**Hand-over after the visit to the spraying contractor**

They treat field crops and orchards from a pickup and want an agricultural spraying quadcopter that two people can run all day. We would build 400 a year.

**Work**
- 40 L tank, 40 kg of spray.
- At least 0.12 h (about 7 minutes) of hover on one battery, starting with a full tank.
- At least 14 L/min over all outlets. The pilot must be able to change the drop size in flight.
- After shut-off, no outlet may drip more than 5 mL.
- It has to follow the terrain, notice obstacles ahead and behind, and show the pilot the view both ways.

**Battery**
They already own the packs and chargers: 66.6 V, 30 Ah, 13.7 kg, case 274 × 124 × 310 mm. The handle is on top. The contacts face down from a ledge high on one long side, so a pack plugs in from above. Each short side has an upright slot, open at the bottom, 16.6 mm wide, 7.3 mm deep and 20 mm off the middle, away from the contacts. The contact side has a 6.5 mm locking hole, 40 mm up and 84 mm off the middle.

**Handling**
- With rotors turning it stays inside their 3 × 3 m landing mat.
- For the road it packs down to the 1.1 × 1.1 m that is free on their pickup, and 0.95 m high, blades and nozzles still on. One person does this without tools.
- No more than 60 kg with battery and empty tank, because two people lift it onto the truck.
- Battery and tank come out by hand, the tank for washing.
- The filling opening is at least 200 × 120 mm, as they pour from cans.

**Surroundings**
- It stands in stubble: at least 100 mm free under everything except the landing gear.
- Heavy landings with a full tank happen. Take 3 g.
- Crop chemicals, dust and sun, and a hose-down every evening: IP65.

Processes and suppliers are open.

**Design reasoning**

## What 91 kg in the air asks for

The craft should weigh about 51 kg with its battery, so it takes off at 91 kg. That is 893 N, or 223 N a rotor. For gusts and steering I size each rotor for a 432 N peak, 1.9 times hover in all. The other hard case is the 3 g landing: 2,680 N, or 670 N a foot.

## Rotors between the mat and the truck

I take 1,219 mm (48 in) blades on a 2,050 mm diagonal. Neighbouring shafts are 1,450 mm apart, the tips clear each other by 231 mm, and the whole sweeps 2.67 m square.

Rotors that fill the 3 m mat with the same tip gap would be 1,385 mm across. Their arms would be 117 mm longer, and the folded craft about 1.12 m long, over the limit. Rotors of 1,000 mm would need 22 % more power, and 0.12 h would then take about 95 % of the pack.

Ideal hover power is 223 N × 8.83 m/s × 4 = 7.9 kW. I allow 195 A at 66.6 V, or 13 kW, for all losses.

## A tank that hangs through the frame

Standing wholly on the deck, a tank of the same 428 × 272 mm plan would be 344 mm tall, with its liquid centred 170 mm above the frame. Instead the tank drops between two side beams whose inner faces are 288 mm apart. Its lower body is 280 mm wide, and its shoulder rests on a 30 × 240 mm rubber pad on each beam.

It is blow moulded in HDPE with a 3 mm wall. Full, it puts 207 N on each beam, over 196 mm of straight wall, 5.5 mm from the pad's edge. Bending is 6 × 1.05 N/mm × 5.5 / 3² = 3.9 MPa, or 11.6 MPa at 3 g, against a yield of about 25. The shoulder's corners carry more and need a test.

The battery stands upright behind the tank. With a full tank they leave the centre of mass about (13.7 kg × 170 mm − 42 kg × 36 mm) / 91 kg = 9 mm behind the middle. With an empty one it lies about 44 mm behind, which the rear rotors must carry. Spring plungers hold both down, and a self-closing coupling frees the tank's hose.

## Frame

The beams are 30 × 70 × 4 mm 6061-T6 box. At peak thrust they see 432 N × 725 mm = 313 N m, which is 26 MPa on 12.0 cm³. Two milled cross members tie them together. Less the arm's own weight, thrust bends each cross member's end with about 230 N m and pulls its lower M6 bolt with about 4 kN. Tubes inside the beams keep the bolts from crushing them.

## Arms that lock without play

Each arm is a 50 × 46 mm carbon tube. At its socket's end the peak moment is 432 N × 0.53 m = 229 N m, or 66 MPa.

The fold carries 273 N m. A hinge with an over-centre latch is quicker, but 0.1 mm of wear over a 40 mm joint lets the rotor move 1.6 mm. I use two half-round tongues that together make one 1:10 cone, with an M60 × 3 nut that wedges them. Nine turns free it, and 3 mm of take-up absorbs 0.15 mm of wear in radius. Cone and nut are hard anodised against galling.

The hinges are tilted 20°, so the front arms rise rearward and the rear arms fall forward past them, each into a moulded clip. The rear arms fold first.

## Motor, bearings and controller

At a blade efficiency of 78 %, hover takes 12.4 N m at about 1,940 rpm, and peak thrust 24 N m at 2,700 rpm. A direct-drive outrunner rated 13 N m, 24 peak, should just cover this without a reducer. The 5 % in hand at hover rests on my guess of the blades' efficiency, so torque and winding heat have to be measured at full load before release. At 60 rpm/V it gives 0.159 N m/A, so the peak asks for 151 A in the windings. That is right at the controller's 150 A and can last only seconds.

Two 6002 bearings carry the shaft. The lower one takes the thrust; a wave spring preloads the upper one. Each blade pivots on a steel bush between friction washers, so it folds by hand.

## Drops from a spinning disc

A pressure nozzle ties drop size to flow. A spinning disc sets it by speed, so the pilot can change it in flight. One disc hangs under each motor, in the downwash. Throwing 4 L/min off a 68 mm disc at 15,000 rpm takes 0.067 kg/s × 0.034² × 1,571 = 0.12 N m, and the motor is rated 0.13. Bearing and air drag come on top, so a bench run at full flow must show whether it needs a larger motor.

Two 8 L/min pumps feed the four discs. A 0.3 bar check valve in each atomiser shuts against the tank's 0.04 bar of head. A rubber coupling lets a knocked nozzle give way. It also bends when a folded rear arm brings its nozzle against the front leg.

## Landing gear

Legs and skids are 25 × 2 mm 6061 tube on an 820 × 645 mm footprint, with foam sleeves at the feet. A foot stands 178 mm out from its leg's top, so 670 N gives 119 N m. With drift I allow 190. That is 96 MPa on the welded 32 mm socket, where 6061 keeps a yield of about 115. The leg at the socket's mouth sees about 210 of its 276 MPa. These margins are thin.

## Making 400 a year

Most arm and motor fittings, at 1,600 of each a year, are sawn from extrusions or turned, and milling adds slots, flats and forks; the propeller hub is milled from plate. Plates and brackets are laser-cut, nearly all from 5052. Covers and trays are injection moulded in ASA, which stands sun; they need draft and even walls. The lift motors' stators and magnets, the atomiser motors, controllers, blades, pumps, radars, cameras and avionics are bought.

## Leads, hoses and sealing

Two 30 × 3 mm copper bars share out the current: 465 A at peak through a 500 A battery socket. The arms' leads and hoses run inside the beams and tubes. A coil in each tube has 85 mm of slack for the 71 mm at most that folding draws, and a shock cord pulls it back. Squeezed EPDM sponge closes the nose and tail bays. Each end carries a camera, an obstacle radar and a terrain radar.

## Assembly and service

Frame first, then trays and pumps, landing gear, bonded hinge stubs, electronics, finished arms, covers, tank, battery, and blades last. An arm comes off at one pivot screw, once its nut is undone, its leads are freed in the bays and its hose at the pump. The strainer unscrews from outside, with the tank's outlet.

## Check against the brief

- **40 L, 40 kg:** to be tested. I estimate just over 40 L up to the neck, with little to spare.
- **0.12 h of hover:** to be tested. 13 kW takes 1.56 of 2.0 kWh.
- **14 L/min:** 16 by the pumps' rating; to be tested through the hoses.
- **Drop size in flight:** the disc speed is adjustable; the drops are to be tested.
- **Drip:** to be tested. Under 2 mL lies below each valve, but disc and shroud also shed what clings to them.
- **Terrain, obstacles, views:** to be tested in flight. Each end has a camera and both radars.
- **Their packs:** the case fits, with 16 mm guides in its 16.6 mm slots, and plugs in from above. The contacts' fit isn't shown: the buyer must still give us their layout, the locking hole's side and the pack's current limit.
- **Landing mat:** met, 2.67 m.
- **Packed size:** met as drawn, about 1,030 × 900 × 820 mm, without tools. The rear blades' tips set the width, so it holds only with blade holders, which aren't in the model yet.
- **60 kg:** met, about 51 kg.
- **Tank and battery out by hand:** met, with the arms open.
- **Filling opening:** met, 272 × 148 mm.
- **Ground clearance:** met, 124 mm under the tank's outlet, less a few millimetres as the foam settles.
- **3 g landing:** to be tested, above all the leg welds and the tank's shoulder.
- **IP65:** to be tested.

Known weak spots: four rotors leave no reserve if one fails. The flight controller must therefore be set, in a way still to be worked out, to keep the craft inside a boundary that the pilot draws round ground cleared of people, with a margin for how far it carries as it falls, which may leave the field's edges unsprayed. The motor leads have no fuses, so that need is missed. Before release each arm's plus lead needs one at the copper bar that protects the lead yet passes the controller's full 150 A, as a low pack gives peak thrust only at more than 465 / 4 = 116 A and a blown fuse stops a rotor. Still to be worked out are the fuse's rating and curve, whether it breaks a short at the full pack's 75.6 V, and its room, as each arm's socket is screwed straight to the bar. Nothing on the craft keeps a folded rotor from turning, so loose foam holders must come with the craft to hold the blades on the road; they are still to be designed. The rear nozzle couplings are stored bent and may take a set, so they count as wearing parts.

design.py (build123d, millimetres) builds the pieces and their assembly, and ends with product, the parts list, where each made piece names the folder of its shop programs. Its other words: bodies: what moves as one, the first standing still; joins: how the copies of a body hold; joints: a tree, each at 0 in the pose drawn; stops: copies that meet at the end of a range; cables: drawn only; order: each copy with the way it comes from, and how far; show: about six seconds of the product at work; bends: pressed aside as the other moves; carries: the load of its use; yearly: how many are made in a year; spec: the ratings, loads, sizes and flows of such a product; drives: what moves each axis; tools: tool points with their payload; balances: it walks, flies, swims or balances. Part 1 of 5:

FILE: design.py
"""Agricultural spraying quadcopter: 40 L tank, 2050 mm rotor diagonal, four folding arms. The nose points to -y."""

from collections import defaultdict, namedtuple
from functools import cache
from math import acos, asin, atan2, cos, degrees, hypot, pi, radians, sin, sqrt, tan

from build123d import *


X, Y, Z = Vector(1, 0, 0), Vector(0, 1, 0), Vector(0, 0, 1)
SIDES = (1, -1)
CORNERS = [(1, -1), (-1, -1), (1, 1), (-1, 1)]
G_EIGHTH, G_QUARTER = 9.73, 13.16  # pipe threads G1/8 and G1/4
PITCH = {3: 0.5, 4: 0.7, 5: 0.8, 6: 1, 8: 1.25, 10: 1.5, 12: 1.5, G_EIGHTH: 0.907, G_QUARTER: 1.337}  # M12 is the fine one
CLEAR = {3: 3.4, 4: 4.5, 5: 5.5, 6: 6.6, 8: 8.4}
Bore = namedtuple("Bore", "at along d depth kind", defaults=["through"])  # kind: through, blind, tapped, blind tapped, reamed, blind reamed


def both(half):
    """A symmetric outline from its right half."""
    return half + [(-p[0], *p[1:]) for p in reversed(half)]


def oblong(w, h, r=0, x=0, y=0):
    return [(x + i * w / 2, y + j * h / 2, r) for i, j in ((1, -1), (1, 1), (-1, 1), (-1, -1))]


def polar(r, angle, z=0):
    return Vector(r * cos(radians(angle)), r * sin(radians(angle)), z)


def sleeve(bore, outside, length, lead_in=0.3):
    """The turned profile of a plain ring."""
    r = outside / 2
    return [(bore / 2, 0), (r - lead_in, 0), (r, lead_in), (r, length - lead_in), (r - lead_in, length), (bore / 2, length)]


# ---- Frame
ARM_Z, ROTOR_R = 512, 1025
BEAM_W, BEAM_H, BEAM_WALL, BEAM_R, BEAM_X, BEAM_END = 30, 70, 4, 0.4, 159, 280
BEAM_IN, BEAM_OUT = BEAM_X - BEAM_W / 2, BEAM_X + BEAM_W / 2
DECK_LO, DECK_HI = ARM_Z - BEAM_H / 2, ARM_Z + BEAM_H / 2
BOLT_Y, BOLT_Z, CRUSH_D, CRUSH_L = (200, 260), 25.5, 10, BEAM_W - BEAM_WALL  # the seats' M6 bolts, each in a tube that keeps the beam from being crushed
PORT_Y, PORT_L, PORT_H, PORT_R = 200, 56, 36, 8  # cable way from beam to seat
ARM_LANE = 12  # the leads pass beside the stub's bolts
CROSS_DEPTH, CROSS_WEB, CROSS_T, CROSS_END, CROSS_R = 36, 3, 4, 12, 5.5  # a cross member takes 230 N m at full thrust, 4 kN on each lower bolt
CROSS_FLANGE, CROSS_HALF, CROSS_STEP, CROSS_BOLT, CROSS_SCREW = 26, 108, 16, 22, 15
WEB_Y = {end: y - CROSS_BOLT for end, y in zip((-1, 1), BOLT_Y)}  # nose, tail
FLANGE_Y = {end: end * (y + CROSS_SCREW) for end, y in WEB_Y.items()}
SEAT_FACE, SEAT_HALF, SEAT_START, SEAT_WALL, SPIGOT_D, SPIGOT_END = 335, 38, 156, 13, 56, 296
STUB_BOLTS = (306, 324)
SEAT_BOLT_X, ACCESS_D, CORD_D, SEAT_PLUG = BEAM_OUT + SEAT_WALL, 12, 12.7, (237, 247)  # a driver reaches the cross members' bolts through the seats
KEEPER_X, KEEPER_H, KEEPER_T, KEEPER_SCREW = (175.3, 191), 56, 4, (184, 19)  # a strip beside the canopy's skirt
CAP_T, FOOT_T = 3, 8
SEAT_SCREWS = [(181, 272), (204, 164), (181, 164)]
FOOT_SCREWS, FOOT_NOTCH = [(153, 163), (BEAM_X, 228)], (153, 204)  # the notch lets the nose tray reach under the beam
POST_AT, POST_D, POST_H, POST_SCREW, POST_THREAD, ANTENNA_D, ANTENNA_H = (200, 196), 30, 28, 10, 10, 22, 40
WHIP_D, WHIP_L = 8, 130  # the radio's two aerials hang under the front seats, clear of frame and liquid
CLIP_Y, CLIP_T, CLIP_RIB, CLIP_FOOT, CLIP_FOOT_W = 131, 20, 2.4, 4, 40
CLIP_SCREWS = [(y, z) for y in (-20, 20) for z in (-15, 15)]
JAW_X, JAW_Z, JAW_R, JAW_FLARE, JAW_PATH = 325, 120, 26.7, 16, 14.3

_face = lambda t: tuple(polar(SEAT_FACE, 45) + polar(t, -45))[:2]
SEAT_OUTLINE = [(BEAM_OUT, SEAT_START, 1), (SEAT_START + SEAT_HALF * sqrt(2), SEAT_START, 6), (*_face(SEAT_HALF), 3), (SEAT_FACE * sqrt(2) - BEAM_END, BEAM_END, 3), (BEAM_OUT, BEAM_END, 1)]
SEAT_VOIDS = [[(BEAM_OUT + SEAT_WALL, 171, 3), (217, 171, 3), (232, SPIGOT_END * sqrt(2) - 232, 3), (BEAM_OUT + SEAT_WALL, SPIGOT_END * sqrt(2) - BEAM_OUT - SEAT_WALL, 3)],
              [(BEAM_OUT + 4, 238, 2), (BEAM_OUT + 18, 252, 2), (BEAM_OUT + 4, 252, 2)]]
FOOT_OUTLINE = [(BEAM_IN, SEAT_START, 4), *SEAT_OUTLINE[1:], (BEAM_OUT, 237, 2), (FOOT_NOTCH[0], 237, 4), (*FOOT_NOTCH, 1.5), (BEAM_IN, FOOT_NOTCH[1], 4)]

# ---- Landing gear
LEG_D, LEG_WALL, LEG_BEND, SPLAY, LEAN = 25, 2, 75, 16.4, 28
SLEEVE_D, SLEEVE_RUN = 42, (14, 22)
SKID_X, SKID_REACH = (645 - SLEEVE_D) / 2, (820 - SLEEVE_D) / 2
COUPLER_Y, COUPLER_D, COUPLER_L, COUPLER_SPIGOT, COUPLER_SCREW = 262, 34, 28, 28, 28
SOCKET_D, SOCKET_WALL, SOCKET_L, SOCKET_BOLT, LEG_GAP = 32, 3.4, 60, 38, 9  # landing at 3 g with drift puts 190 N m, 97 MPa, on the weld
BAR_D, BAR_WALL, BAR_Z = 18, 1.5, 320
RING_D, RING_L, EAR_REACH, EAR_W, TONGUE_T = 32, 25, 27, 14, 6
END_D, END_BODY, END_SPIGOT, END_TONGUE, END_SCREW = 22, (10, 28), 20, 7, 38
LEG_TILT = degrees(acos(cos(radians(SPLAY)) * cos(radians(LEAN))))
LEG_WAY = polar(1, 90 + LEAN)  # in the plane of the bend: x along the skid, y up
LEG_ACROSS = polar(1, LEAN)
BEND_CENTRE = Vector(SKID_REACH - LEG_BEND, LEG_BEND)
BEND_TOP = BEND_CENTRE + LEG_ACROSS * LEG_BEND
leg_run = lambda z: ((z - SLEEVE_D / 2) / cos(radians(SPLAY)) - BEND_TOP.Y) / LEG_WAY.Y
LEG_FULL, LEG_RING = leg_run(DECK_LO - FOOT_T), leg_run(BAR_Z)
LEG_START = COUPLER_Y + COUPLER_L / 2
RING_SKEW = degrees(atan2(sin(radians(SPLAY)) * sin(radians(LEAN)), cos(radians(SPLAY))))
SOCKET_SKEW = degrees(atan2(sin(radians(SPLAY)), cos(radians(SPLAY)) * sin(radians(LEAN))))

# ---- Arm fold; its pieces have z along the arm from the pivot, and x toward the pivot
HINGE_R, HINGE_OFF, KNUCKLE_R, EAR_IN, WASHER_T = 392, 38, 10, 15, 2
PIVOT_D, PIVOT_L, PIVOT_THREAD, PIVOT_WASHER = 10, 50, 13, (8.4, 16, 1.6)  # both ears ride on the ground shank of an ISO 7379 shoulder screw
EAR_OUT = PIVOT_L / 2 + 0.25
TUBE_D, TUBE_BORE, TUBE_START, TUBE_END = 50, 46, 42, 1058
BARREL_D, SCARF_L, SCARF_GAP, CORNER_R = 66, 40, 0.2, 4  # the corners keep the cutter's radius
TAPER, CONE_END = 1 / 10, 54  # stub and socket each carry half of a cone, and the nut wedges the halves together
CONE_GRIP, CONE_RELIEF = 30, 0.3  # the socket's cone is relieved from 10 before its closed ring, so the nut seats on the two halves alone, with 3 of take-up
NUT_M, NUT_PITCH, NUT_THREAD, NUT_SKIRT, NUT_TRAVEL = 60, 3, (57, 68), 64, 27
NUT_D, NUT_STOCK, NUT_FROM, NUT_TO, RIB_W, RIB_H, RIB_Z = 75, 54, 13.5, 95, 10, 4, (26, 70)
SKIRT_D, NUT_NECK, NUT_LUG_W = 67, (81, 87), 8  # beyond its neck the nut ends in a small lug in line with each rib
STOP_WIRE, STOP_GAP = 3.2, 6.5  # a DIN 7993 A60 ring keeps the undone nut on its thread
STOP_AT = NUT_THREAD[1] + NUT_TRAVEL + STOP_WIRE / 2
SOCKET_END, PIN_AT, PIN_D, STUB_BORE, LUG_BACK, FORK_BACK, FORK_FLOOR, EAR_RELIEF, MOUTH_R = 102, 50, 5.1, 50, -30, -16, 20, 14.5, 4
SUPPORT_L, SUPPORT_HOLE, SUPPORT_BORE, END_RING_BORE = 24, PIN_AT - TUBE_START, 41, 33  # rings inside the tube's two ends
SEAL_AT, SEAL_W, SEAL_ROOT = 43, 2.7, 59.1  # a greased O-ring, squeezed 12 % in the last two turns, keeps the nut from working loose
_side = (JAW_X + CLIP_Y) / sqrt(2)
_reach = ((JAW_X - CLIP_Y) / sqrt(2) - HINGE_R, hypot(_side, JAW_Z) - HINGE_OFF)
HINGE_TILT = degrees(atan2(JAW_Z, _side))  # the tilt and the angle that bring the tube into its clip
FOLD = degrees(atan2(_reach[1], _reach[0]) + asin(HINGE_OFF / hypot(*_reach)))
STUB_FACE, STUB_END, LUG_END = SEAT_FACE - HINGE_R, SPIGOT_END - HINGE_R + 0.5, KNUCKLE_R + 0.5
cone = lambda z: (BARREL_D - TAPER * (z - LUG_END)) / 2
STUB_SEAM, GLAND_SCREW, STUB_DRAIN = (BARREL_D - 1.2, STUB_FACE + 16, STUB_FACE + 17), STUB_FACE + 6, -29
_tip = SCARF_L - SCARF_GAP
STUB_PROFILE = [(STUB_BORE / 2, STUB_END), (SPIGOT_D / 2 - 1.05, STUB_END), (SPIGOT_D / 2 - 0.05, STUB_END + 1), (SPIGOT_D / 2 - 0.05, STUB_FACE), (BARREL_D / 2, STUB_FACE), (BARREL_D / 2, LUG_END),
                (cone(_tip - 1), _tip - 1), (cone(_tip) - 1, _tip), (28, _tip), (28, STUB_FACE + 13), (STUB_BORE / 2, STUB_FACE + 10)]
SOCKET_PROFILE = [(TUBE_BORE / 2, -KNUCKLE_R), (BARREL_D / 2, -KNUCKLE_R), (BARREL_D / 2, LUG_END), (cone(CONE_GRIP), CONE_GRIP), *[(cone(z) - CONE_RELIEF, z) for z in (CONE_GRIP + 1, CONE_END)],
                  (NUT_M / 2, CONE_END), (NUT_M / 2, SOCKET_END - 2), (NUT_M / 2 - 2, SOCKET_END), (TUBE_D / 2 + 0.9, SOCKET_END), (TUBE_D / 2 + 0.1, SOCKET_END - 0.8), (TUBE_D / 2 + 0.1, TUBE_START), (TUBE_BORE / 2, TUBE_START)]
SOCKET_GROOVES = [(SEAL_ROOT, SEAL_AT, SEAL_AT + SEAL_W), (NUT_M - 4, CONE_END, CONE_END + 5), (NUT_M - STOP_WIRE, STOP_AT - STOP_WIRE / 2, STOP_AT + STOP_WIRE / 2)]
_rib = NUT_D / 2 + RIB_H
NUT_PROFILE = [(cone(NUT_FROM) + 0.8, NUT_FROM), (NUT_D / 2 - 1, NUT_FROM), (NUT_D / 2, NUT_FROM + 1), (NUT_D / 2, RIB_Z[0] - RIB_H), (_rib, RIB_Z[0]), (_rib, RIB_Z[1] - RIB_H), (NUT_D / 2, RIB_Z[1]), (SKIRT_D / 2, NUT_NECK[0]),
               (SKIRT_D / 2, NUT_NECK[1]), (NUT_D / 2 - 0.5, NUT_NECK[1]), (NUT_D / 2 - 0.5, NUT_TO - 1), (NUT_D / 2 - 1.5, NUT_TO), (NUT_SKIRT / 2, NUT_TO), (NUT_SKIRT / 2, NUT_THREAD[1]), (NUT_M / 2, NUT_THREAD[1]), (NUT_M / 2, NUT_THREAD[0]), (cone(NUT_THREAD[0]), NUT_THREAD[0]), (cone(NUT_FROM + 1.5), NUT_FROM + 1.5)]
SUPPORT_PROFILE = sleeve(SUPPORT_BORE, TUBE_BORE - 0.2, SUPPORT_L, 0.5)
END_RING_MOUTH = 3  # rounded mouths keep hose and leads from chafing
END_RING_PROFILE = [(r, z, END_RING_MOUTH * (r == END_RING_BORE / 2)) for r, z in sleeve(END_RING_BORE, TUBE_BORE - 0.2, SUPPORT_L, 0.5)]

# ---- Propulsion; its pieces have the origin where rotor axis and arm axis cross, and x outward
CLAMP_X, CLAMP_R, CLAMP_TOP, CLAMP_FOOT, CLAMP_PLATE, CLAMP_SLIT, CLAMP_EAR = (-55, 45), 30, 34, -43, 4, 4, 10
CLAMP_FLAT, CLAMP_FLATS, CLAMP_SCREWS, CLAMP_PIN = 28.5, [(-55, -30), (-24, 14), (20, 45)], (-44, -16, 16, 38), -42
CLAMP_DRAIN, CLAMP_WEEPS = (4, 1), (-10, 2, 29)  # a groove drains the room under the motor's bearing, and small holes let water out of the ring
MOTOR_SCREWS = [(x, y) for x in (-22, 22) for y in (-35, 35)]
BEARING_D, BEARING_OD, BEARING_W, BEARING_Z = 15, 32, 9, (42, 70)  # 6002
STATOR_D, STATOR_BORE, STATOR_Z, SLOTS, POLES = 111, 44, (48, 70), 36, 42
BELL_D, BELL_TOP, BELL_T, RING_BORE, RING_Z = 120, 86, 6, 116, (44, 77)
VENTS, VENT_CUTTER, VENT_CENTRE, VENT_Z = 14, 25, 66, (78.5, 81.5)
FIXED_SEAT, FLOATING_SEAT = BEARING_OD - 0.01, BEARING_OD + 0.016  # M7 for the lower bearing, which takes the thrust; the upper one slides in H7
WAVE_SIZE, WAVE_FITTED, WAVE_PRESS = (26.5, 31.4, 0.4), 2, 0.2  # a wave spring under the upper bearing lifts the rotor with 90 N, the way the thrust does
_fixed, _floating, _low, _high = FIXED_SEAT / 2, FLOATING_SEAT / 2, BEARING_Z[0] + BEARING_W, BEARING_Z[1] + BEARING_W
_boss, _bonded = STATOR_BORE / 2 - 0.02, RING_BORE / 2 - 0.025  # stator and magnet ring are bonded, so nothing squeezes the bearings' seats
STATOR_PIN, STATOR_PIN_Z, STATOR_PIN_OUT = (3, 6), 59, 2  # a pin in the stator's keyway clocks its leads and takes the torque
BASE_R, BASE_TOP, WAVE_Z = 48, 40, BEARING_Z[1] - WAVE_FITTED
BASE_PROFILE = [(_fixed + 0.6, CLAMP_TOP), (BASE_R - 0.5, CLAMP_TOP), (BASE_R, CLAMP_TOP + 0.5), (BASE_R, BASE_TOP - 0.5), (BASE_R - 0.5, BASE_TOP), (25, BASE_TOP), (25, STATOR_Z[0]), (_boss, STATOR_Z[0]), (_boss, STATOR_Z[1]),
                (STATOR_BORE / 2 - 0.5, STATOR_Z[1] + 1.5), (STATOR_BORE / 2 - 0.5, _high - 0.5), (_floating + 0.6, _high - 0.5), (_floating, _high - 1.1), (_floating, WAVE_Z), (13, WAVE_Z), (13, _low + 1), (14, _low), (_fixed, _low), (_fixed, CLAMP_TOP + 0.6)]
BELL_PROFILE = [(BEARING_D / 2 - 0.01, BELL_TOP - BELL_T), (55, BELL_TOP - BELL_T), (55, 71.5), (RING_BORE / 2 - 0.5, 71.5), (_bonded, 72.3), (_bonded, RING_Z[1]), (BELL_D / 2, RING_Z[1]),
                (BELL_D / 2, BELL_TOP - 2.5), (BELL_D / 2 - 4, BELL_TOP), (BEARING_D / 2 + 0.5, BELL_TOP), (BEARING_D / 2 - 0.01, BELL_TOP - 0.5)]
PILOT_D, JOURNAL_D, SHAFT_END, SHAFT_CAP_T = 24, BEARING_D + 0.005, BEARING_Z[0] + 0.3, 4  # the journal is k5
SHAFT_PROFILE = [(0, SHAFT_END), (BEARING_D / 2 - 0.5, SHAFT_END), (JOURNAL_D / 2, SHAFT_END + 0.8), (JOURNAL_D / 2, BELL_TOP), (PILOT_D / 2 - 0.03, BELL_TOP), (PILOT_D / 2 - 0.03, BELL_TOP + 3.5), (PILOT_D / 2 - 0.5, BELL_TOP + 4), (0, BELL_TOP + 4)]
SHAFT_CAP_PROFILE = sleeve(CLEAR[6], 20, SHAFT_CAP_T)
SPACER_PROFILE = [(7.6, _low), (9.5, _low), (9.5, BEARING_Z[1]), (7.6, BEARING_Z[1])]
HUB_D, HUB_TOP, HUB_BAR, HUB_W, PIVOT_R, HUB_SCREW, HUB_PLATE_T = 68, 99, 8, 30, 40, 20, 6
PROP_D, ROOT_T, PROP_ANGLE = 1219, 12, 88  # two rotors of each hand, as a quadcopter needs to steer
BUSH_D, BUSH_FLANGE, BUSH_SPIGOT = 12, (16, 2.5), 2  # each blade turns on a steel bush that is pressed up through the hub and enters the hub plate
BLADE_WASHER = (12.2, HUB_W, 1.5)  # the root is clamped between two thrust washers as wide as itself
ROOT_TAKE_UP = 1  # the plate never seats on the bush: its screw, with a locking patch, is set to 3.5 N m, and the 2.2 kN hold 33 N m of flap and give 6 N m of friction
PLATE_Z = HUB_TOP + ROOT_T + 2 * BLADE_WASHER[2]
_r, _low, _high = BUSH_D / 2 + 0.015, HUB_TOP - HUB_BAR, PLATE_Z + BUSH_SPIGOT
BUSH_PROFILE = [(0, _low - BUSH_FLANGE[1]), (BUSH_FLANGE[0] / 2 - 0.3, _low - BUSH_FLANGE[1]), (BUSH_FLANGE[0] / 2, _low - BUSH_FLANGE[1] + 0.3), (BUSH_FLANGE[0] / 2, _low), (_r, _low), (_r, _high - 0.4), (_r - 0.4, _high), (0, _high)]
BUSH_BORE = Bore((0, 0, _high), -Z, 8, 20, "blind tapped")
BLADE_Z = HUB_TOP + BLADE_WASHER[2] + ROOT_T / 2
BLADE_FOLD = 135 - degrees(asin((HUB_W + 8.5) / 2 / hypot(PIVOT_R - HUB_SCREW, HUB_SCREW)))  # the shank meets a hub screw's head
BLADE_ROWS = [(28, 14.5, -14.5, 0, 0, 11), (48, 16, -22, 2, -7, 11), (70, 19, -40, 6, -19, 10), (98, 22, -50, 8, -24, 9), (165, 23, -49, 10, -17, 8), (250, 23, -44, 11, -8, 7),  # span, leading and trailing edge, their heights, thickness
              (335, 21, -38, 12, -1, 6), (420, 19, -32, 13, 4, 5), (500, 15, -25, 14, 8, 3.5), (548, 8, -20, 14, 10, 2.5), (PROP_D / 2 - PIVOT_R, -4, -16, 13, 11, 1.6)]
ESC_X, ESC_W, ESC_TOP, ESC_LEADS, ESC_SHELF = (-200, -112), 50, 59, -183, -57  # its socket faces the motor from 52 inboard of the magnet ring, over a shelf
PHASE_Y, PHASE_Z, PHASE_D = (-12, 0, 12), CLAMP_TOP, 6.5  # the leads lie straight in troughs, 6.7 under the magnet ring
PHASE_PLUG, PHASE_PINS, PHASE_SLIDE = (24, 36, 12), 10, 12  # the controller is slid along the tube onto the plug before its saddle is screwed on
LEAD_NOTCH, LEAD_BLOCK = oblong(40, 35, 4, -57), oblong(9, 32, 2, -42.5)  # the leads' way through the motor's base and clamp
HOOD_END, HOOD_TOP, HOOD_WALL, HOOD_GROOVES, BRIDGE_T, BRIDGE_END = -74, 56, 2, (-103, -86), 5, -61  # the terminal cover: a hood over the plug, and a bridge that holds the leads down as far as the magnet ring
HOOD_SCREWS = [(-68, side * 20.5) for side in SIDES]
SADDLE_X, SADDLE_WALL, SADDLE_TOP, SADDLE_WINDOW = (-178, -122), 3, 24, 24
SADDLE_SCREWS = [(x, y) for x in (-160, -140) for y in (-31.5, 31.5)]

# ---- Nozzle, in the same frame
NOZZLE_PLATE, NOZZLE_SCREWS, HOSE_HOLE = (74, 40, 3), [(x, y) for x in (-31, 31) for y in (-15, 15)], 17
LEAD_BUSH, GLUE_GAP = (3, 8, 10), 0.1  # bore, outside, length
COUPLING_D, COUPLING_Z, COUPLING_RIB, COUPLING_POST, FLEX = 48, (-66, CLAMP_FOOT - NOZZLE_PLATE[2]), (34, -54, -58), (4, 21.5), 23
WAIST_D, NECK_D, LIP_D, LIP_T, LIP_ROOM = 23, 25, 30, 2.4, 2.1  # the waist gives way to 1 N m; screwed plates squeeze a lip at each end, and these carry the nozzle
COLLAR_D, COLLAR_T, COLLAR_SCREW = 58, 5, 25.5
COLLAR_Z = COUPLING_Z[0] - NOZZLE_PLATE[2]
COUPLING_BORE = [(7, -TUBE_BORE / 2 - 1), (7.6, COLLAR_Z - LIP_T)]
_neck, _low, _high = (NECK_D - GLUE_GAP) / 2, *COUPLING_Z
COUPLING_PROFILE = [((HOSE_HOLE - GLUE_GAP) / 2, COUPLING_BORE[0][1]), ((HOSE_HOLE - GLUE_GAP) / 2, CLAMP_FOOT + LIP_T), (LIP_D / 2 - 1.5, CLAMP_FOOT + LIP_T), (LIP_D / 2, CLAMP_FOOT), (_neck, CLAMP_FOOT), (_neck, _high),
                    (COUPLING_D / 2, _high), (COUPLING_D / 2, _high - 2), (WAIST_D / 2, _high - 2.5, 1), (WAIST_D / 2, COUPLING_RIB[1] + 0.3), (COUPLING_RIB[0] / 2, COUPLING_RIB[1]), (COUPLING_RIB[0] / 2, COUPLING_RIB[2]), (WAIST_D / 2, COUPLING_RIB[2] - 0.3),
                    (WAIST_D / 2, _low + 2.5, 1), (COUPLING_D / 2, _low + 2), (COUPLING_D / 2, _low), (_neck, _low), (_neck, COLLAR_Z), (LIP_D / 2, COLLAR_Z), (LIP_D / 2 - 1.5, COLLAR_Z - LIP_T)]
DECK_Z = -212  # the top of the shroud
STALK_D, STALK_WALL, STALK_Z, STALK_SPIGOT, STALK_WAY = 22, 1.5, (DECK_Z + 66, COLLAR_Z - COLLAR_T), 12, 14  # bonded spigots at both ends
_spigot = STALK_D / 2 - STALK_WALL - GLUE_GAP
COLLAR_PROFILE = [(STALK_WAY / 2 + 0.5, STALK_Z[1] - STALK_SPIGOT), (_spigot - 0.5, STALK_Z[1] - STALK_SPIGOT), (_spigot, STALK_Z[1] - STALK_SPIGOT + 0.5), (_spigot, STALK_Z[1]), (COLLAR_D / 2 - 0.5, STALK_Z[1]), (COLLAR_D / 2, STALK_Z[1] + 0.5), (COLLAR_D / 2, COLLAR_Z),
                  (LIP_D / 2 + 0.5, COLLAR_Z), (LIP_D / 2 + 0.5, COLLAR_Z - LIP_ROOM), (STALK_WAY / 2 + 0.5, COLLAR_Z - LIP_ROOM)]
CAN_D, CAN_BORE, CAN_WAIST, CAN_SCREW_Z, CAN_NECK = 40, 36, 18, DECK_Z + 5, DECK_Z + 56
CAN_PROFILE = [(r, DECK_Z + z) for r, z in [(CAN_BORE / 2 + 0.5, 0), (CAN_D / 2 - 0.5, 0), (CAN_D / 2, 0.5), (CAN_D / 2, 35), (CAN_D / 2 + 2, 35), (CAN_D / 2 + 2, 39), (CAN_WAIST / 2, 58), (CAN_WAIST / 2, 63)]]
CAN_PROFILE += [(STALK_D / 2, STALK_Z[0] - 1), (STALK_D / 2, STALK_Z[0]), (_spigot, STALK_Z[0]), (_spigot, STALK_Z[0] + STALK_SPIGOT - 0.5), (_spigot - 0.5, STALK_Z[0] + STALK_SPIGOT), (STALK_WAY / 2 + 0.5, STALK_Z[0] + STALK_SPIGOT),
                (STALK_WAY / 2, STALK_Z[0] + STALK_SPIGOT - 1), (STALK_WAY / 2, CAN_NECK), (CAN_BORE / 2, CAN_NECK - 17), (CAN_BORE / 2, DECK_Z + 0.5)]
SHROUD_D, SHROUD_RIM, SHROUD_WALL = 92, DECK_Z - 14, 2.5
SPIN_D, SPIN_L, SPIN_PORT, SPIN_SOCKET = CAN_BORE - 0.1, 38, 2.5, -11  # the motor fills the barrel, and the spray cools it on its way down the hollow spindle
DISC_D, DISC_Z, DISC_T, DISC_HUB, VANES, VANE_H, VANE_FROM = 68, DECK_Z - 22, 2, 6, 18, 4.5, 14  # a flat disc throws its sheet level, 3.5 to 8 under the shroud's rim; vanes
SPINDLE_D, SPINDLE_BORE, SPINDLE_END, SPINDLE_FLAT, JET_D = 10, 6, 8, 3.25, 3.5
DELIVERY_D, COLLET_D, COLLET_DEPTH = 8, 14, 12  # the delivery hose and its push-in ports
DRIP_SEAT, DRIP_L, DRIP_THREAD = DECK_Z + 29, 20, 6  # a check valve in each atomiser shuts below 0.3 bar, eight times the tank's head, and keeps the hoses full

# ---- Covers
WALL, DRAFT, COVER_HALF, COVER_BASE, COVER_FOOT, STANDOFF_L = 2.5, 1, 175, 480, 485, 25
COVER_PLAN = {-1: both([(COVER_HALF, -WEB_Y[-1], 9), (COVER_HALF, -314, 24), (134, -404, 30)])[::-1], 1: both([(COVER_HALF, WEB_Y[1], 9), (COVER_HALF, 391, 55)])}
COVER_END, COVER_LIP = {-1: 404, 1: 391}, {-1: 503, 1: 500}
COVER_ROOF = {-1: [(-170, 618, 577), (-280, 618, 577), (-312, 617, 566), (-410, 547, 544)], 1: [(230, 593, 590), (325, 593, 590), (345, 589, 586), (396, 569, 566)]}  # y, crown, edge
HUMP, HUMP_HALF, HUMP_SLOPE, HUMP_EDGE, HUMP_BLEND = [(-170, 646), (-308, 646), (-394, 594), (-410, 572)], 47, 0.42, 18, 14
COVER_SCREW_X = 88
GRIP_Y, GRIP_L, GRIP_DEPTH, GRIP_Z = -238, 64, 6, 559  # a finger recess in each side of the canopy
COVER_SCREWS = {-1: [(x, FLANGE_Y[-1]) for x in (-BEAM_X, -COVER_SCREW_X, COVER_SCREW_X, BEAM_X)], 1: [(x, FLANGE_Y[1]) for x in (-BEAM_X, BEAM_X)]}
PANEL_W, PANEL_H, PANEL_T, PANEL_SCREW = 88, {-1: 68, 1: 64}, 2, (18, 6)
LAMP_SIZE, LAMP_UP, LAMP_SCREW = 34, 38, 11
TRAY_TOP, TRAY_RAMP, TRAY_CHIN, TRAY_SCREW_Y, TRAY_SCREW_X = 515, 354, 490, 250, 60
TRAY_FLOOR, BOSS_TOP = DECK_LO - WALL, 492
# Closed-cell EPDM sponge, squeezed 25 to 40 %, closes each bay all round: cover to frame, tray to frame, both to the beams' ends, and cover to tray
SPONGE_T, DECK_GASKET_W, COVER_SEAT, SKIRT_EDGE, SKIRT_DRAFT = 4, 7, DECK_HI + 2.6, BEAM_END + 2.55, 0.55
TRAY_GASKET_T, TRAY_GASKET_W, TRAY_REBATE = 1.5, 6, 1
RIM_SEAL, RIM_STEP = (2, 6), 1.2  # a strip round the tray's stepped rim, which the cover's draft wedges as it goes on
SCREW_SEAL, BREATHER_AT, BREATHER_HOLE, BREATHER_SIZE = (4.1, 8, 1), (-40, -325), 8, (19, 0.4)  # washers seal the screw wells; a membrane lets the bays and the barometer breathe
BOSSES = {-1: [(x, y) for x in (-66, 66) for y in (-222, -338)], 1: [(x, y) for x in (-94, 94) for y in (292, 348)]}
HOSE_AT, HOSE_PITCH, LEAD_PITCH = (142, -312), 15, 8
_x, _y = LEAD_PITCH / 2, HOSE_PITCH / 2
GROMMET_KINDS = {"Grommet": (24, [(-_x, _x, 3), (_x, _x, 3), (-_x, -_x, 4), (_x, -_x, 4)]), "Tail grommet": (24, [(-_x, -_x, 3), (_x, -_x, 3)]), "Hose grommet": (30, [(0, -_y, DELIVERY_D), (0, _y, DELIVERY_D)])}  # the hole, and what pierces the membrane
GROMMETS = {-1: [("Grommet", 0, -300), *[("Hose grommet", side * HOSE_AT[0], HOSE_AT[1]) for side in SIDES]], 1: [("Tail grommet", -60, 280)]}
PLATE_SIZE, PLATE_Y, PLATE_T = (230, 144), -288, 2
BOARD_SIZE, BOARD_R, BOARD_Y, BOARD_T = (200, 76), 4, 320, 2
BOARD_HOLES = [(x, y - BOARD_Y) for x, y in BOSSES[1]]
BUS_X, BUS_W, BUS_T, BUS_END, BUS_BOLT_X, BUS_BOLT_Y = 22, 30, 3, 362, 31, (324, 342)  # two copper bars carry the rotors' current, at 6.7 A/mm2 for 600 A; plus lies on the left
POWER_Y, POWER_SIZE, POWER_POLE, POWER_RELIEF, POWER_LEAD = (297, 315, 333, 351), (44, 16, 14), 14, 11, 3.6  # a keyed two-pole socket for each arm, screwed to both bars
SIGNAL_X, SIGNAL_Y, TRUNK_AT, FEED_AT, SPRAY_AT, FUSE_AT = {-1: 48, 1: 61}, -32, (78, -5), (76, 29), (-76, -18), (-68, 13)  # the board's sockets and its fuse holder's peg
SOCKET_H, SEALED_H, XT30_H, XT60_H = 7, 11, 10, 16

# ---- Tank; its pieces have the origin under the middle of the tank
TANK_Y, TANK_TOP, TANK_SHOULDER, TANK_KNEE, TANK_FLOOR, SUMP_Z = -36, 697, 551, 650, 168, 140
TANK_WALL = 3  # the full tank hangs on its shoulder, and a blown wall is the same all over
UPPER_PLAN = both([(104, -136, 120), (214, -102, 42), (214, 102, 42), (104, 136, 120)])
TANK_HALF, TANK_BEVEL = 140, {-1: 92, 1: 104}  # each corner is bevelled at 45 degrees from there
LOWER_PLAN = both([(TANK_HALF - 60, -TANK_BEVEL[-1] - 60), (TANK_HALF, -TANK_BEVEL[-1], 12), (TANK_HALF, TANK_BEVEL[1], 12), (TANK_HALF - 60, TANK_BEVEL[1] + 60)])
TANK_SIDE = [(-102, TANK_FLOOR), (-102, 182, 12), (-124, 232, 12), (-124, 318, 20), (-120, 335, 20), (-120, DECK_LO, 20), (-116, DECK_HI - 9, 20), (-116, TANK_KNEE),  # slimmer within the frame
             (118, TANK_KNEE), (118, DECK_HI - 9, 20), (136, DECK_LO, 20), (136, TANK_FLOOR)]
TANK_RIB = [(-99, 176, 68, 0), (-136, 251, 42, 12), (-136, DECK_LO, 42, 0), (-124, DECK_HI - 9, 42, 0), (-124, TANK_KNEE, 42, 0)]  # the rib down the front: y, z, half its face, and how its flanks' crease falls
RIB_FLANK = (20, 14)
REAR_RECESS, REAR_DEPTH, REAR_FLANK = both([(84, 200, 50), (84, 600)]), 15, 20  # the rear wall is sunk between ribs, which keep it off the battery when the tank is full
REAR_RIBS, REAR_RIB = (290, 360, 430), (10, 34)  # their heights, and their width at crest and foot
TANK_RECESS, RECESS_DEPTH, SUMP_PLAN = oblong(68, 80, 8, 0, 395), 4, oblong(240, 196, 40, 0, 12)
NECK_W, NECK_L, NECK_R, NECK_TOP, OUTLET_Z, OUTLET_Y, OUTLET_D, OUTLET_M = 278, 154, 32, 724, 145, -92, 42, 20
RIM_Z, RIM_TAB, LID_W, LID_L, LID_Z, LID_TOP = 706, 4.5, 298, 174, 714, 735
LID_PIN, LID_HINGES, LID_OPEN, LUG_T = (LID_L / 2 + 7, 719), (-72, 72), 100, 4
LID_PIN_L, GASKET_T, SEAL_T = 12, 12, 2  # the lid's foam is squeezed to 8.5, the outlet's seal to 1.6
VENT_AT, VENT_STEM, VENT_HOLE, VENT_R = (0, 50, LID_TOP - 4), 4, 3, 5.2  # four holes let in 16 L of air a minute
LATCH_PIN, LATCH_W, LATCH_OPEN, LATCH_GAP = (-LID_L / 2 - 5, 729), 36, 45, 1.2  # an O-ring in each gap keeps the latch where it is set
PAD_L = 240  # a pad is as wide as its beam, and reaches past the tank's corners to under its upper walls
PAD_PLAN, PAD_T = oblong(BEAM_W, PAD_L, 4), TANK_SHOULDER - DECK_HI
BLOCK_T, BLOCK_L, BLOCK_HALF, BLOCK_LEAD, BLOCK_PLAY, BLOCK_SCREW = 16, 32, 16, 30, 0.7, (26, 14)  # four acetal blocks centre the tank on its bevels
LOCK_Z, LOCK_X, LOCK_SIZE, LOCK_SCREW, GROOVE_DEPTH = 461, BEAM_IN, (20, 42, 26), 14, 14  # an index plunger under each beam holds the tank down by a groove, which also stiffens the tank's side
TANK_GROOVE = [(TANK_HALF + 8, LOCK_Z - 4.5), (TANK_HALF - GROOVE_DEPTH, LOCK_Z - 4, 1.5), (TANK_HALF - GROOVE_DEPTH, LOCK_Z + 5, 3), (TANK_HALF + 8, LOCK_Z + 13 + GROOVE_DEPTH)]

# ---- Battery bay, pumps, cameras, radars
BATTERY_SIZE, BATTERY_Y, CRADLE_Z, CRADLE_T = (274, 124, 310), 170, 308, 2
GUIDE_Y, GUIDE_W, GUIDE_T, GUIDE_Z, GUIDE_LEAD, GUIDE_SCREWS = 150, 16, 12, (330, 540), 45, (350, 450)
GUIDE_TIP, GUIDE_TAPER, SLOT_FLARE = 4, 30, 3  # the guides find a pack that is lowered 9 off its place
CATCH_AT, CATCH_NUT, CATCH_HOLE = (84, BATTERY_Y + BATTERY_SIZE[1] / 2 + 1, CRADLE_Z + 40), 5, (6.5, 6)  # the end of the battery catch's body
Plunger = namedtuple("Plunger", "d pitch pin travel thread across hexagon knob")  # index plungers
BATTERY_PLUNGER, TANK_PLUNGER = Plunger(10, 1, 5, 5, 17, 13, 6, (21, 20)), Plunger(12, PITCH[12], 6, 9, 20, 14, 7, (25, 24))
PLUG_Y, PLUG_TOP, PLUG_SIZE, PLUG_SCREW, PLUG_EAR_Y, TERMINAL_Z = 262, 596, (100, 22), 64, 255, 563
PLUG_LEDGE, PLUG_SEAT, PLUG_GASKET = 8, 586.7, 5  # a foam ring on a ledge, squeezed 30 %, seals the socket's hole in the tail cover
RACK_T, RACK_W, RACK_Y, RACK_LIP, RACK_GAP, RACK_SCREW_X, RACK_SCREW_Y = 3, 280, (-284, -216), 436, 15, 126, (-232, -268)
RACK_TOP = TRAY_FLOOR - RACK_GAP
PUMP_X, PUMP_Z, PUMP_PORT, PUMP_SCREW, PUMP_FRONT_Z = 92, 408, (HOSE_AT[1], 386), (15, -250), 444
CAMERA_Y, CAMERA_Z, CAMERA_SCREW, MOUNT_T, MOUNT_SCREWS = 327, 423, 30, 2, [(-7, 341), (7, 341)]
RADAR_TILT, RADAR_W, RADAR_FACE, RADAR_UP, RADAR_DOWN, RADAR_FOOT = 15, 90, 12.5, 20, 44, 78
RADAR_CLAMP_X, RADAR_CLAMP_L, RADAR_CLAMP_SCREW, RADAR_SCREW = 37, 18, -18, 22


# ---------------------------------------------------------------- sketches and common features
def neighbours(points):
    return zip(points[-1:] + points[:-1], points, points[1:] + points[:1])


def area(points):
    return sum(b[0] * c[1] - c[0] * b[1] for _, b, c in neighbours(points)) / 2


def rounding(a, b, c):
    """The start, middle and end of the arc at the corner b, or the corner itself if it has no radius."""
    p, r = Vector(*b[:2]), b[2] if len(b) > 2 else 0
    u, v = (Vector(*a[:2]) - p).normalized(), (Vector(*c[:2]) - p).normalized()
    half = radians(u.get_angle(v)) / 2
    return (p + u * (r / tan(half)), p + (u + v).normalized() * (r / sin(half) - r), p + v * (r / tan(half))) if r > 0 else (p,)


def outline(points):
    """A face through the corners (x, y) or (x, y, radius)."""
    corners = [rounding(*three) for three in neighbours(list(points if area(points) > 0 else points[::-1]))]
    edges = []
    for _, here, after in neighbours(corners):
        edges += [Edge.make_three_point_arc(*here)] if len(here) == 3 else []
        edges += [Edge.make_line(here[-1], after[0])] if (here[-1] - after[0]).length > 1e-6 else []
    return Face(Wire(edges))


def inset(points, by):
    """The corners of the same outline, drawn further in."""
    way, moved = 1 if area(points) > 0 else -1, []
    for a, b, c in neighbours(list(points)):
        u, v = Vector(b[0] - a[0], b[1] - a[1]).normalized(), Vector(c[0] - b[0], c[1] - b[1]).normalized()
        p = Vector(*b[:2]) + Z.cross(u + v) * (way * by / (1 + u.dot(v)))
        convex = 1 if u.cross(v).Z * way > 0 else -1
        moved.append((p.X, p.Y, max(b[2] - convex * by, 0.3) if len(b) > 2 and b[2] else 0))
    return moved


def disc(d, x=0, y=0):
    return Face(Wire.make_circle(d / 2, Plane((x, y, 0))))


def strip(path, t, radius=None):
    """The section of a bent sheet along its middle line; the inner radius is one thickness unless given."""
    radius = radius or t
    ways = [Vector(b[0] - a[0], b[1] - a[1]).normalized() for a, b in zip(path, path[1:])]
    sides = {1: [], -1: []}
    for p, u, v in zip(path, ways[:1] + ways, ways + ways[-1:]):
        turn = u.cross(v).Z
        for side in SIDES:
            q = Vector(*p) + Z.cross(u + v) * (side * t / 2 / (1 + u.dot(v)))
            sides[side].append((q.X, q.Y, 0 if abs(turn) < 1e-9 else radius if turn * side > 0 else radius + t))
    return outline(sides[1] + sides[-1][::-1])


FRONT = Plane((0, 0, 0), x_dir=X, z_dir=-Y)  # sketch x, z; heights run toward -y


def prism(sketch, low, high, plane=Plane.XY, mode=Mode.ADD):
    """Extrudes a face, or a list of corners, between two heights over a plane."""
    face = outline(sketch) if isinstance(sketch, list) else sketch
    return extrude(plane.offset(low) * face, high - low, dir=plane.z_dir, mode=mode)


def cut(sketch, low, high, plane=Plane.XY):
    return prism(sketch, low, high, plane, Mode.SUBTRACT)


def drafted(corners, start, end, angle=DRAFT, plane=Plane.XY, mode=Mode.ADD):
    """An extrusion that narrows from start to end."""
    narrow = inset(corners, abs(end - start) * tan(radians(angle)))
    return loft([plane.offset(start) * outline(corners), plane.offset(end) * outline(narrow)], ruled=True, mode=mode)


def turned(profile, at=(0, 0, 0), mode=Mode.ADD):
    """Revolves (radius, height) corners about an upright axis."""
    return revolve(Pos(at) * (Plane.XZ * outline(profile)), Axis(at, Z), mode=mode)


def rod(at, along, d, length, mode=Mode.ADD):
    return extrude(Plane(at, z_dir=along) * disc(d), length, dir=along, mode=mode)


def drill(bores):
    """Holes from their mouths; a blind thread has its pilot three pitches deeper."""
    tools = []
    for b in bores:
        at, lead = Vector(b.at), 0 if "blind" in b.kind else 1
        tools.append(Solid.make_cylinder(b.d / 2, b.depth + 1 + lead, Plane(at - b.along, z_dir=b.along)))
        if b.kind == "blind tapped":
            tools[-1] += Solid.make_cylinder((b.d - PITCH[b.d]) / 2, b.depth + 3 * PITCH[b.d], Plane(at, z_dir=b.along))
    add(tools, mode=Mode.SUBTRACT)


def hexagon(across):
    return [tuple(polar(across / sqrt(3), 60 * k))[:2] for k in range(6)]


def bar_slot(length, width, x=0, y=0):
    return oblong(length, width, min(length, width) / 2, x, y)


def level(part, z, axis=Axis.Z):
    """The edges that lie in one plane."""
    k = tuple(axis.direction).index(1)
    return [e for e in part.edges() if all(abs(tuple(e @ t)[k] - z) < 1e-4 for t in (0, 0.5, 1))]


def place(origin, z=Z, x=None):
    return Plane(origin, x_dir=x, z_dir=z).location


def spot(frame, *point):
    return (frame * Pos(*point)).position


def way(frame, direction):
    return spot(frame, direction) - frame.position


# ---------------------------------------------------------------- frame
def beam_bores(side):
    bores = [Bore((side * BEAM_IN, end * y, ARM_Z + z), X * side, CLEAR[6], BEAM_W) for end in SIDES for y in BOLT_Y for z in (-BOLT_Z, BOLT_Z)]
    bores += [b._replace(d=CRUSH_D + 0.1, depth=BEAM_WALL) for b in bores]
    bores += [Bore((side * BEAM_OUT, end * CLIP_Y + y, ARM_Z + z), X * -side, 4, BEAM_WALL, "tapped") for end in SIDES for z, y in CLIP_SCREWS]
    bores += [Bore(spot(block_frame(side, end), 0, *b.at[1:]), X * side, 4, BEAM_WALL, "tapped") for end in SIDES for b in BLOCK_BORES]
    bores += [Bore((side * b.at[0], b.at[1], DECK_LO), Z, 4, BEAM_WALL, "tapped") for b in LOCK_BORES]
    bores += [Bore((side * BEAM_X, FLANGE_Y[end], DECK_HI), -Z, 4, BEAM_WALL, "tapped") for end in SIDES]
    return bores + [Bore((side * x, end * y, DECK_LO), Z, 4, BEAM_WALL, "tapped") for end in SIDES for x, y in [*FOOT_SCREWS, (BEAM_X, TRAY_SCREW_Y)]]

def beam(side):
    with BuildPart() as part:
        section = oblong(BEAM_W, BEAM_H, BEAM_R, side * BEAM_X, ARM_Z)
        prism(section, -BEAM_END, BEAM_END, FRONT)
        cut(inset(section, BEAM_WALL), -BEAM_END, BEAM_END, FRONT)
        for end in SIDES:
            cut(oblong(PORT_L, PORT_H, PORT_R, end * PORT_Y, ARM_Z), side * BEAM_X, side * (BEAM_OUT + 1), Plane.YZ)
        drill(beam_bores(side))
    return part.part


@cache
def make_left_beam():
    return beam(1)


@cache
def make_right_beam():
    return beam(-1)


CRUSH_PROFILE = sleeve(6.3, CRUSH_D, CRUSH_L, 0.2)


@cache
def make_crush_tube():
    with BuildPart() as part:
        turned(CRUSH_PROFILE)
    return part.part


# The cross member has its web on z = 0 and y upward; it carries the threads of both nose and tail
CROSS_POCKET = oblong(2 * (BEAM_IN - CROSS_END), BEAM_H - 2 * CROSS_T, CROSS_R)
CROSS_BORES = [Bore((side * BEAM_IN, z, CROSS_BOLT), X * -side, 6, CROSS_END + 1, "tapped") for side in SIDES for z in (-BOLT_Z, BOLT_Z)]
CROSS_BORES += [Bore((side * x, up * BEAM_H / 2, depth), Y * -up, 4, CROSS_T, "tapped") for side in SIDES for x, up, depth in ((COVER_SCREW_X, 1, CROSS_SCREW), (PLUG_SCREW, 1, PLUG_EAR_Y - WEB_Y[1]), (TRAY_SCREW_X, -1, CROSS_SCREW))]


@cache
def make_cross_member():
    with BuildPart() as part:
        prism(oblong(2 * BEAM_IN, BEAM_H), 0, CROSS_DEPTH)
        cut(CROSS_POCKET, CROSS_WEB, CROSS_DEPTH)
        for side in SIDES:
            cut(bar_slot(2 * CROSS_HALF, CROSS_STEP, 0, side * (BEAM_H - CROSS_T) / 2), CROSS_FLANGE, CROSS_DEPTH)
        drill(CROSS_BORES)
    return part.part


STUB_SPOTS = [tuple(polar(r, 45))[:2] for r in STUB_BOLTS]
SEAT_BORES = [Bore((x, y, side * BEAM_H / 2), Z * -side, 4, 9, "blind tapped") for x, y in SEAT_SCREWS for side in SIDES]
SEAT_BORES += [Bore((x, y, side * BEAM_H / 2), Z * -side, 5.2, 9) for x, y in STUB_SPOTS for side in SIDES]
KEEPER_TAPS = [Bore((KEEPER_SCREW[0], BEAM_END, side * KEEPER_SCREW[1]), -Y, 4, 8, "blind tapped") for side in SIDES]


def seat_bores(end):
    """The cross member's bolts pass through the seat; the other pair screws into it."""
    tapped = (BOLT_Y[1], 12, "blind tapped") if end < 0 else (BOLT_Y[0], SEAT_WALL, "tapped")
    pairs = [(WEB_Y[end] + CROSS_BOLT, CLEAR[6], SEAT_WALL, "through"), (tapped[0], 6, *tapped[1:])]
    return [Bore((BEAM_OUT, y, z), X, *hole) for y, *hole in pairs for z in (-BOLT_Z, BOLT_Z)] + SEAT_BORES + KEEPER_TAPS * (end < 0)


def seat_access(end):
    """Flat-bottomed holes from the seat's outside down to the bolts' heads."""
    x = _face(SEAT_HALF)[0]
    return [Bore((x, WEB_Y[end] + CROSS_BOLT, z), -X, ACCESS_D, x - SEAT_BOLT_X - 20 * (end < 0), "blind") for z in (-BOLT_Z, BOLT_Z)]


def arm_seat(end):
    with BuildPart() as part:
        prism(SEAT_OUTLINE, -BEAM_H / 2, BEAM_H / 2)
        for void in SEAT_VOIDS:
            cut(void, -BEAM_H / 2, BEAM_H / 2)
        rod(polar(SEAT_FACE, 45), polar(-1, 45), SPIGOT_D, SEAT_FACE - SPIGOT_END + 0.5, Mode.SUBTRACT)
        add(Solid.make_cone(SPIGOT_D / 2 + 0.6, SPIGOT_D / 2, 0.6, Plane(polar(SEAT_FACE, 45), z_dir=polar(-1, 45))), mode=Mode.SUBTRACT)
        cut(oblong(PORT_L, PORT_H, PORT_R, PORT_Y), BEAM_OUT, BEAM_OUT + SEAT_WALL + 3, Plane.YZ)
        drill(seat_bores(end) + seat_access(end))
    return part.part


@cache
def make_arm_seat():
    return arm_seat(-1)


@cache
def make_rear_arm_seat():
    return arm_seat(1)


@cache
def make_seat_plug():
    with BuildPart() as part:
        prism(disc(CORD_D), *SEAT_PLUG)
    return part.part


@cache
def make_skirt_keeper():
    with BuildPart() as part:
        prism(oblong(KEEPER_X[1] - KEEPER_X[0], KEEPER_H, 2, sum(KEEPER_X) / 2), 0, KEEPER_T)
        drill([Bore((KEEPER_SCREW[0], side * KEEPER_SCREW[1], 0), Z, CLEAR[4], KEEPER_T) for side in SIDES])
    return part.part


POST_BORES = [Bore((side * POST_SCREW, 0, 0), Z, 3, 10, "blind tapped") for side in SIDES]
POST_PROFILE = [(4.25, 0), (POST_D / 2, 0), (POST_D / 2, 14), (POST_D / 2 - 1.5, 15.5), (POST_D / 2 - 1.5, POST_H - 0.5), (POST_D / 2 - 2, POST_H), (5, POST_H), (5, POST_H - POST_THREAD), (4.25, POST_H - POST_THREAD)]


def seat_cap(post):
    with BuildPart() as part:
        prism(SEAT_OUTLINE, -CAP_T / 2, CAP_T / 2)
        holes = [(*p, CLEAR[4]) for p in SEAT_SCREWS] + [(*p, CLEAR[5]) for p in STUB_SPOTS]
        holes += [(*POST_AT, LEAD_BUSH[1]), *[(POST_AT[0] + b.at[0], POST_AT[1], CLEAR[3]) for b in POST_BORES]] if post else []
        drill([Bore((x, y, CAP_T / 2), -Z, d, CAP_T) for x, y, d in holes])
    return part.part


@cache
def make_front_seat_cap():
    return seat_cap(True)


@cache
def make_rear_seat_cap():
    return seat_cap(False)


@cache
def make_antenna_post():
    with BuildPart() as part:
        turned(POST_PROFILE)
        drill(POST_BORES)
    return part.part


FOOT_BORES = [Bore((*p, FOOT_T / 2), -Z, CLEAR[m], FOOT_T) for points, m in ((SEAT_SCREWS + FOOT_SCREWS, 4), (STUB_SPOTS, 5)) for p in points]
WHIP_BORE = Bore((*POST_AT, FOOT_T / 2), -Z, WHIP_D, FOOT_T, "tapped")


def foot_plate(bores):
    with BuildPart() as part:
        prism(FOOT_OUTLINE, -FOOT_T / 2, FOOT_T / 2)
        drill(bores)
    return part.part


@cache
def make_foot_plate():
    return foot_plate(FOOT_BORES)


@cache
def make_front_foot_plate():
    return foot_plate([*FOOT_BORES, WHIP_BORE])


STOWED = Vector(JAW_X - BEAM_OUT, JAW_Z)  # the middle of the stowed tube
JAW = tuple(STOWED + polar(JAW_R - TUBE_D / 2, JAW_PATH))[:2]
CLIP_OUTLINE = [(1, -BEAM_H / 2 + 1, 1), (10, -BEAM_H / 2 + 1, 4), (126, 84, 8), (163, 84, 3), (163, 159, 3), (128, 159, 20), (17, BEAM_H / 2 - 1, 6), (1, BEAM_H / 2 - 1, 1)]
CLIP_BORES = [Bore((CLIP_FOOT - 0.13, y, z), -X, CLEAR[4], CLIP_FOOT) for y, z in CLIP_SCREWS]
_lip = Vector(JAW) + polar(JAW_R - 0.1, 90 + JAW_PATH)
JAW_MOUTH = [(JAW[0], JAW[1] - JAW_R + 0.1), (JAW[0] + 30, JAW[1] - JAW_R + 0.1), tuple(_lip + polar(36, JAW_PATH + 6))[:2], tuple(_lip)[:2]]
BUMPER_D, BUMPER_L, BUMPER_AT = 12, 16, STOWED + polar(10, JAW_PATH) + polar(28.4, 90 + JAW_PATH)  # the tube squeezes a rubber cord by 2.6 to pass it, and is then held in by it


def clip_pockets():
    """The cells between the rim, the spine and the slanting ribs, and those of the two fingers."""
    field = outline(inset(CLIP_OUTLINE, CLIP_RIB)) - outline(oblong(2 * CLIP_FOOT, 200)) - disc(2 * JAW_R + 8.4, *JAW) - outline(inset(JAW_MOUTH, -4.2)) - disc(BUMPER_D + 2 * CLIP_RIB, BUMPER_AT.X, BUMPER_AT.Y)
    ribs = [Pos(JAW) * Rot(0, 0, 41) * outline(oblong(200, CLIP_RIB, 0, -100))] + [Pos(x, 0) * Rot(0, 0, -14) * Pos(0, 60) * outline(oblong(CLIP_RIB, 260)) for x in (20, 44, 68, 92)]
    return [cell for cell in (field - ribs).faces() if cell.area > 60]


@cache
def clip_moulding():
    flare = (CLIP_T / 2) * tan(radians(JAW_FLARE))
    with BuildPart() as part:
        drafted(CLIP_OUTLINE, 0, CLIP_T / 2)
        drafted(oblong(CLIP_FOOT, BEAM_H, 0, CLIP_FOOT / 2), 0, CLIP_FOOT_W / 2, 0.5)
        turned([(0, 0), (JAW_R, 0), (JAW_R + flare, CLIP_T / 2), (0, CLIP_T / 2)], (*JAW, 0), Mode.SUBTRACT)  # flared both ways, so one clip serves either slope of the tube
        drafted(JAW_MOUTH, 0, CLIP_T / 2, -JAW_FLARE, mode=Mode.SUBTRACT)
        turned([(0, 0), (BUMPER_D / 2 + 0.02, 0), (BUMPER_D / 2 + 0.12, CLIP_T / 2), (0, CLIP_T / 2)], BUMPER_AT, Mode.SUBTRACT)
        for cell in clip_pockets():
            add(pocket(cell), mode=Mode.SUBTRACT)
        mirror(about=Plane.XY)
    return part.part


@cache
def make_stow_clip():
    with BuildPart() as part:
        add(clip_moulding())
        drill(CLIP_BORES)
    return part.part


@cache
def make_clip_bumper():
    with BuildPart() as part:
        prism(disc(BUMPER_D), -BUMPER_L / 2, BUMPER_L / 2)
    return part.part


def pocket(cell):
    face = Plane.XY.offset(CLIP_T / 2) * cell
    return Solid.extrude_taper(face if face.normal_at().Z < 0 else -face, Z * (1.5 - CLIP_T / 2), 0.7)


# ---------------------------------------------------------------- landing gear
def leg_path(before, after):
    """The middle line of a leg round its bend."""
    foot = Vector(BEND_CENTRE.X, 0)
    return Wire([Edge.make_line(foot - X * before, foot), Edge.make_tangent_arc(foot, X, BEND_TOP), Edge.make_line(BEND_TOP, BEND_TOP + LEG_WAY * after)])


def hollow_sweep(path, d, bore):
    start = Plane(path @ 0, z_dir=path % 0)
    return sweep(start * Face(Wire.make_circle(d / 2), [Wire.make_circle(bore / 2)]), path)


LEG_BORES = [Bore(BEND_TOP + LEG_WAY * run + LEG_ACROSS * (LEG_D / 2), -LEG_ACROSS, d, LEG_D) for run, d in ((LEG_RING, 4.2), (LEG_FULL - SOCKET_BOLT, 5.2))]
LEG_BORES += [Bore((COUPLER_Y + COUPLER_SCREW, LEG_D / 2, 0), -Y, 4.2, LEG_WALL + 1)]


@cache
def make_leg():
    with BuildPart() as part:
        hollow_sweep(leg_path(BEND_CENTRE.X - LEG_START, LEG_FULL - LEG_GAP), LEG_D, LEG_D - 2 * LEG_WALL)
        drill(LEG_BORES)
    return part.part


@cache
def make_foot_sleeve():
    with BuildPart() as part:
        hollow_sweep(leg_path(*SLEEVE_RUN), SLEEVE_D, LEG_D - 0.8)
    return part.part


def tube(d, wall, low, high):
    prism(disc(d), low, high)
    cut(disc(d - 2 * wall), low, high)


def socket_bores(hand):
    across = polar(1, hand * SOCKET_SKEW)
    return [Bore(across * (SOCKET_D / 2) - Z * SOCKET_BOLT, -across, 5.2, SOCKET_D)]


def leg_socket(hand):
    with BuildPart() as part:
        tube(SOCKET_D, SOCKET_WALL, -SOCKET_L, SOCKET_D)
        split(bisect_by=Plane((0, 0, 0), z_dir=(sin(radians(LEG_TILT)), 0, cos(radians(LEG_TILT)))), keep=Keep.BOTTOM)
        drill(socket_bores(hand))
    return part.part


@cache
def make_leg_socket_a():
    return leg_socket(1)


@cache
def make_leg_socket_b():
    return leg_socket(-1)


SKID_HALF = COUPLER_Y - COUPLER_L / 2
SKID_BORES = [Bore((LEG_D / 2, 0, end * (COUPLER_Y - COUPLER_SCREW)), -X, 4.2, LEG_WALL + 1) for end in SIDES]


@cache
def make_skid():
    with BuildPart() as part:
        tube(LEG_D, LEG_WALL, -SKID_HALF, SKID_HALF)
        drill(SKID_BORES)
    return part.part


_plug, _tip = LEG_D / 2 - LEG_WALL - 0.1, COUPLER_L / 2 + COUPLER_SPIGOT
_half = [(COUPLER_D / 2, COUPLER_L / 2 - 1.5), (COUPLER_D / 2 - 1.5, COUPLER_L / 2), (_plug, COUPLER_L / 2), (_plug, _tip - 1), (_plug - 1, _tip), (6.5, _tip)]
COUPLER_PROFILE = [(r, -z) for r, z in reversed(_half)] + _half
COUPLER_BORES = [Bore((_plug, 0, end * COUPLER_SCREW), -X, 4, 4.5, "tapped") for end in SIDES]


@cache
def make_skid_coupler():
    with BuildPart() as part:
        turned(COUPLER_PROFILE)
        drill(COUPLER_BORES)
    return part.part


@cache
def ring_section():
    return (disc(RING_D) + outline([(0, -EAR_W / 2), (EAR_REACH + 6, -EAR_W / 2, 1.5), (EAR_REACH + 6, EAR_W / 2, 1.5), (0, EAR_W / 2)]) - disc(LEG_D + 0.2)).face()


RING_BORES = [Bore((EAR_REACH, EAR_W / 2, 0), -Y, 4.2, EAR_W), Bore(polar(RING_D / 2, 90 + RING_SKEW), polar(-1, 90 + RING_SKEW), 4.2, RING_D)]


@cache
def make_leg_clamp():
    with BuildPart() as part:
        prism(ring_section(), -RING_L / 2, RING_L / 2)
        cut(oblong(40, TONGUE_T + 0.2, 0, 25), -RING_L, RING_L)
        drill(RING_BORES)
    return part.part


_plug, _tip = BAR_D / 2 - BAR_WALL - 0.1, END_BODY[1] + END_SPIGOT
END_PROFILE = [(0, -END_TONGUE), (6, -END_TONGUE), (7.5, 1.5 - END_TONGUE), (7.5, END_BODY[0]), (END_D / 2 - 1, END_BODY[0]), (END_D / 2, END_BODY[0] + 1), (END_D / 2, END_BODY[1]), (_plug, END_BODY[1]), (_plug, _tip - 1), (_plug - 1, _tip), (0, _tip)]
END_BORES = [Bore((0, TONGUE_T / 2, 0), -Y, 4.2, TONGUE_T), Bore((-_plug, 0, END_SCREW), X, 4, 2 * _plug, "tapped")]


@cache
def make_bar_end():
    with BuildPart() as part:
        turned(END_PROFILE)
        for side in SIDES:
            cut(oblong(END_D, 10, 0, 0, side * (TONGUE_T / 2 + 5)), -END_TONGUE, END_BODY[0])
        drill(END_BORES)
    return part.part


def leg_frame(side, end):
    """The plane of a leg's bend."""
    up = Vector(-side * sin(radians(SPLAY)), 0, cos(radians(SPLAY)))
    return place((side * SKID_X, 0, SLEEVE_D / 2), (Y * end).cross(up), Y * end)
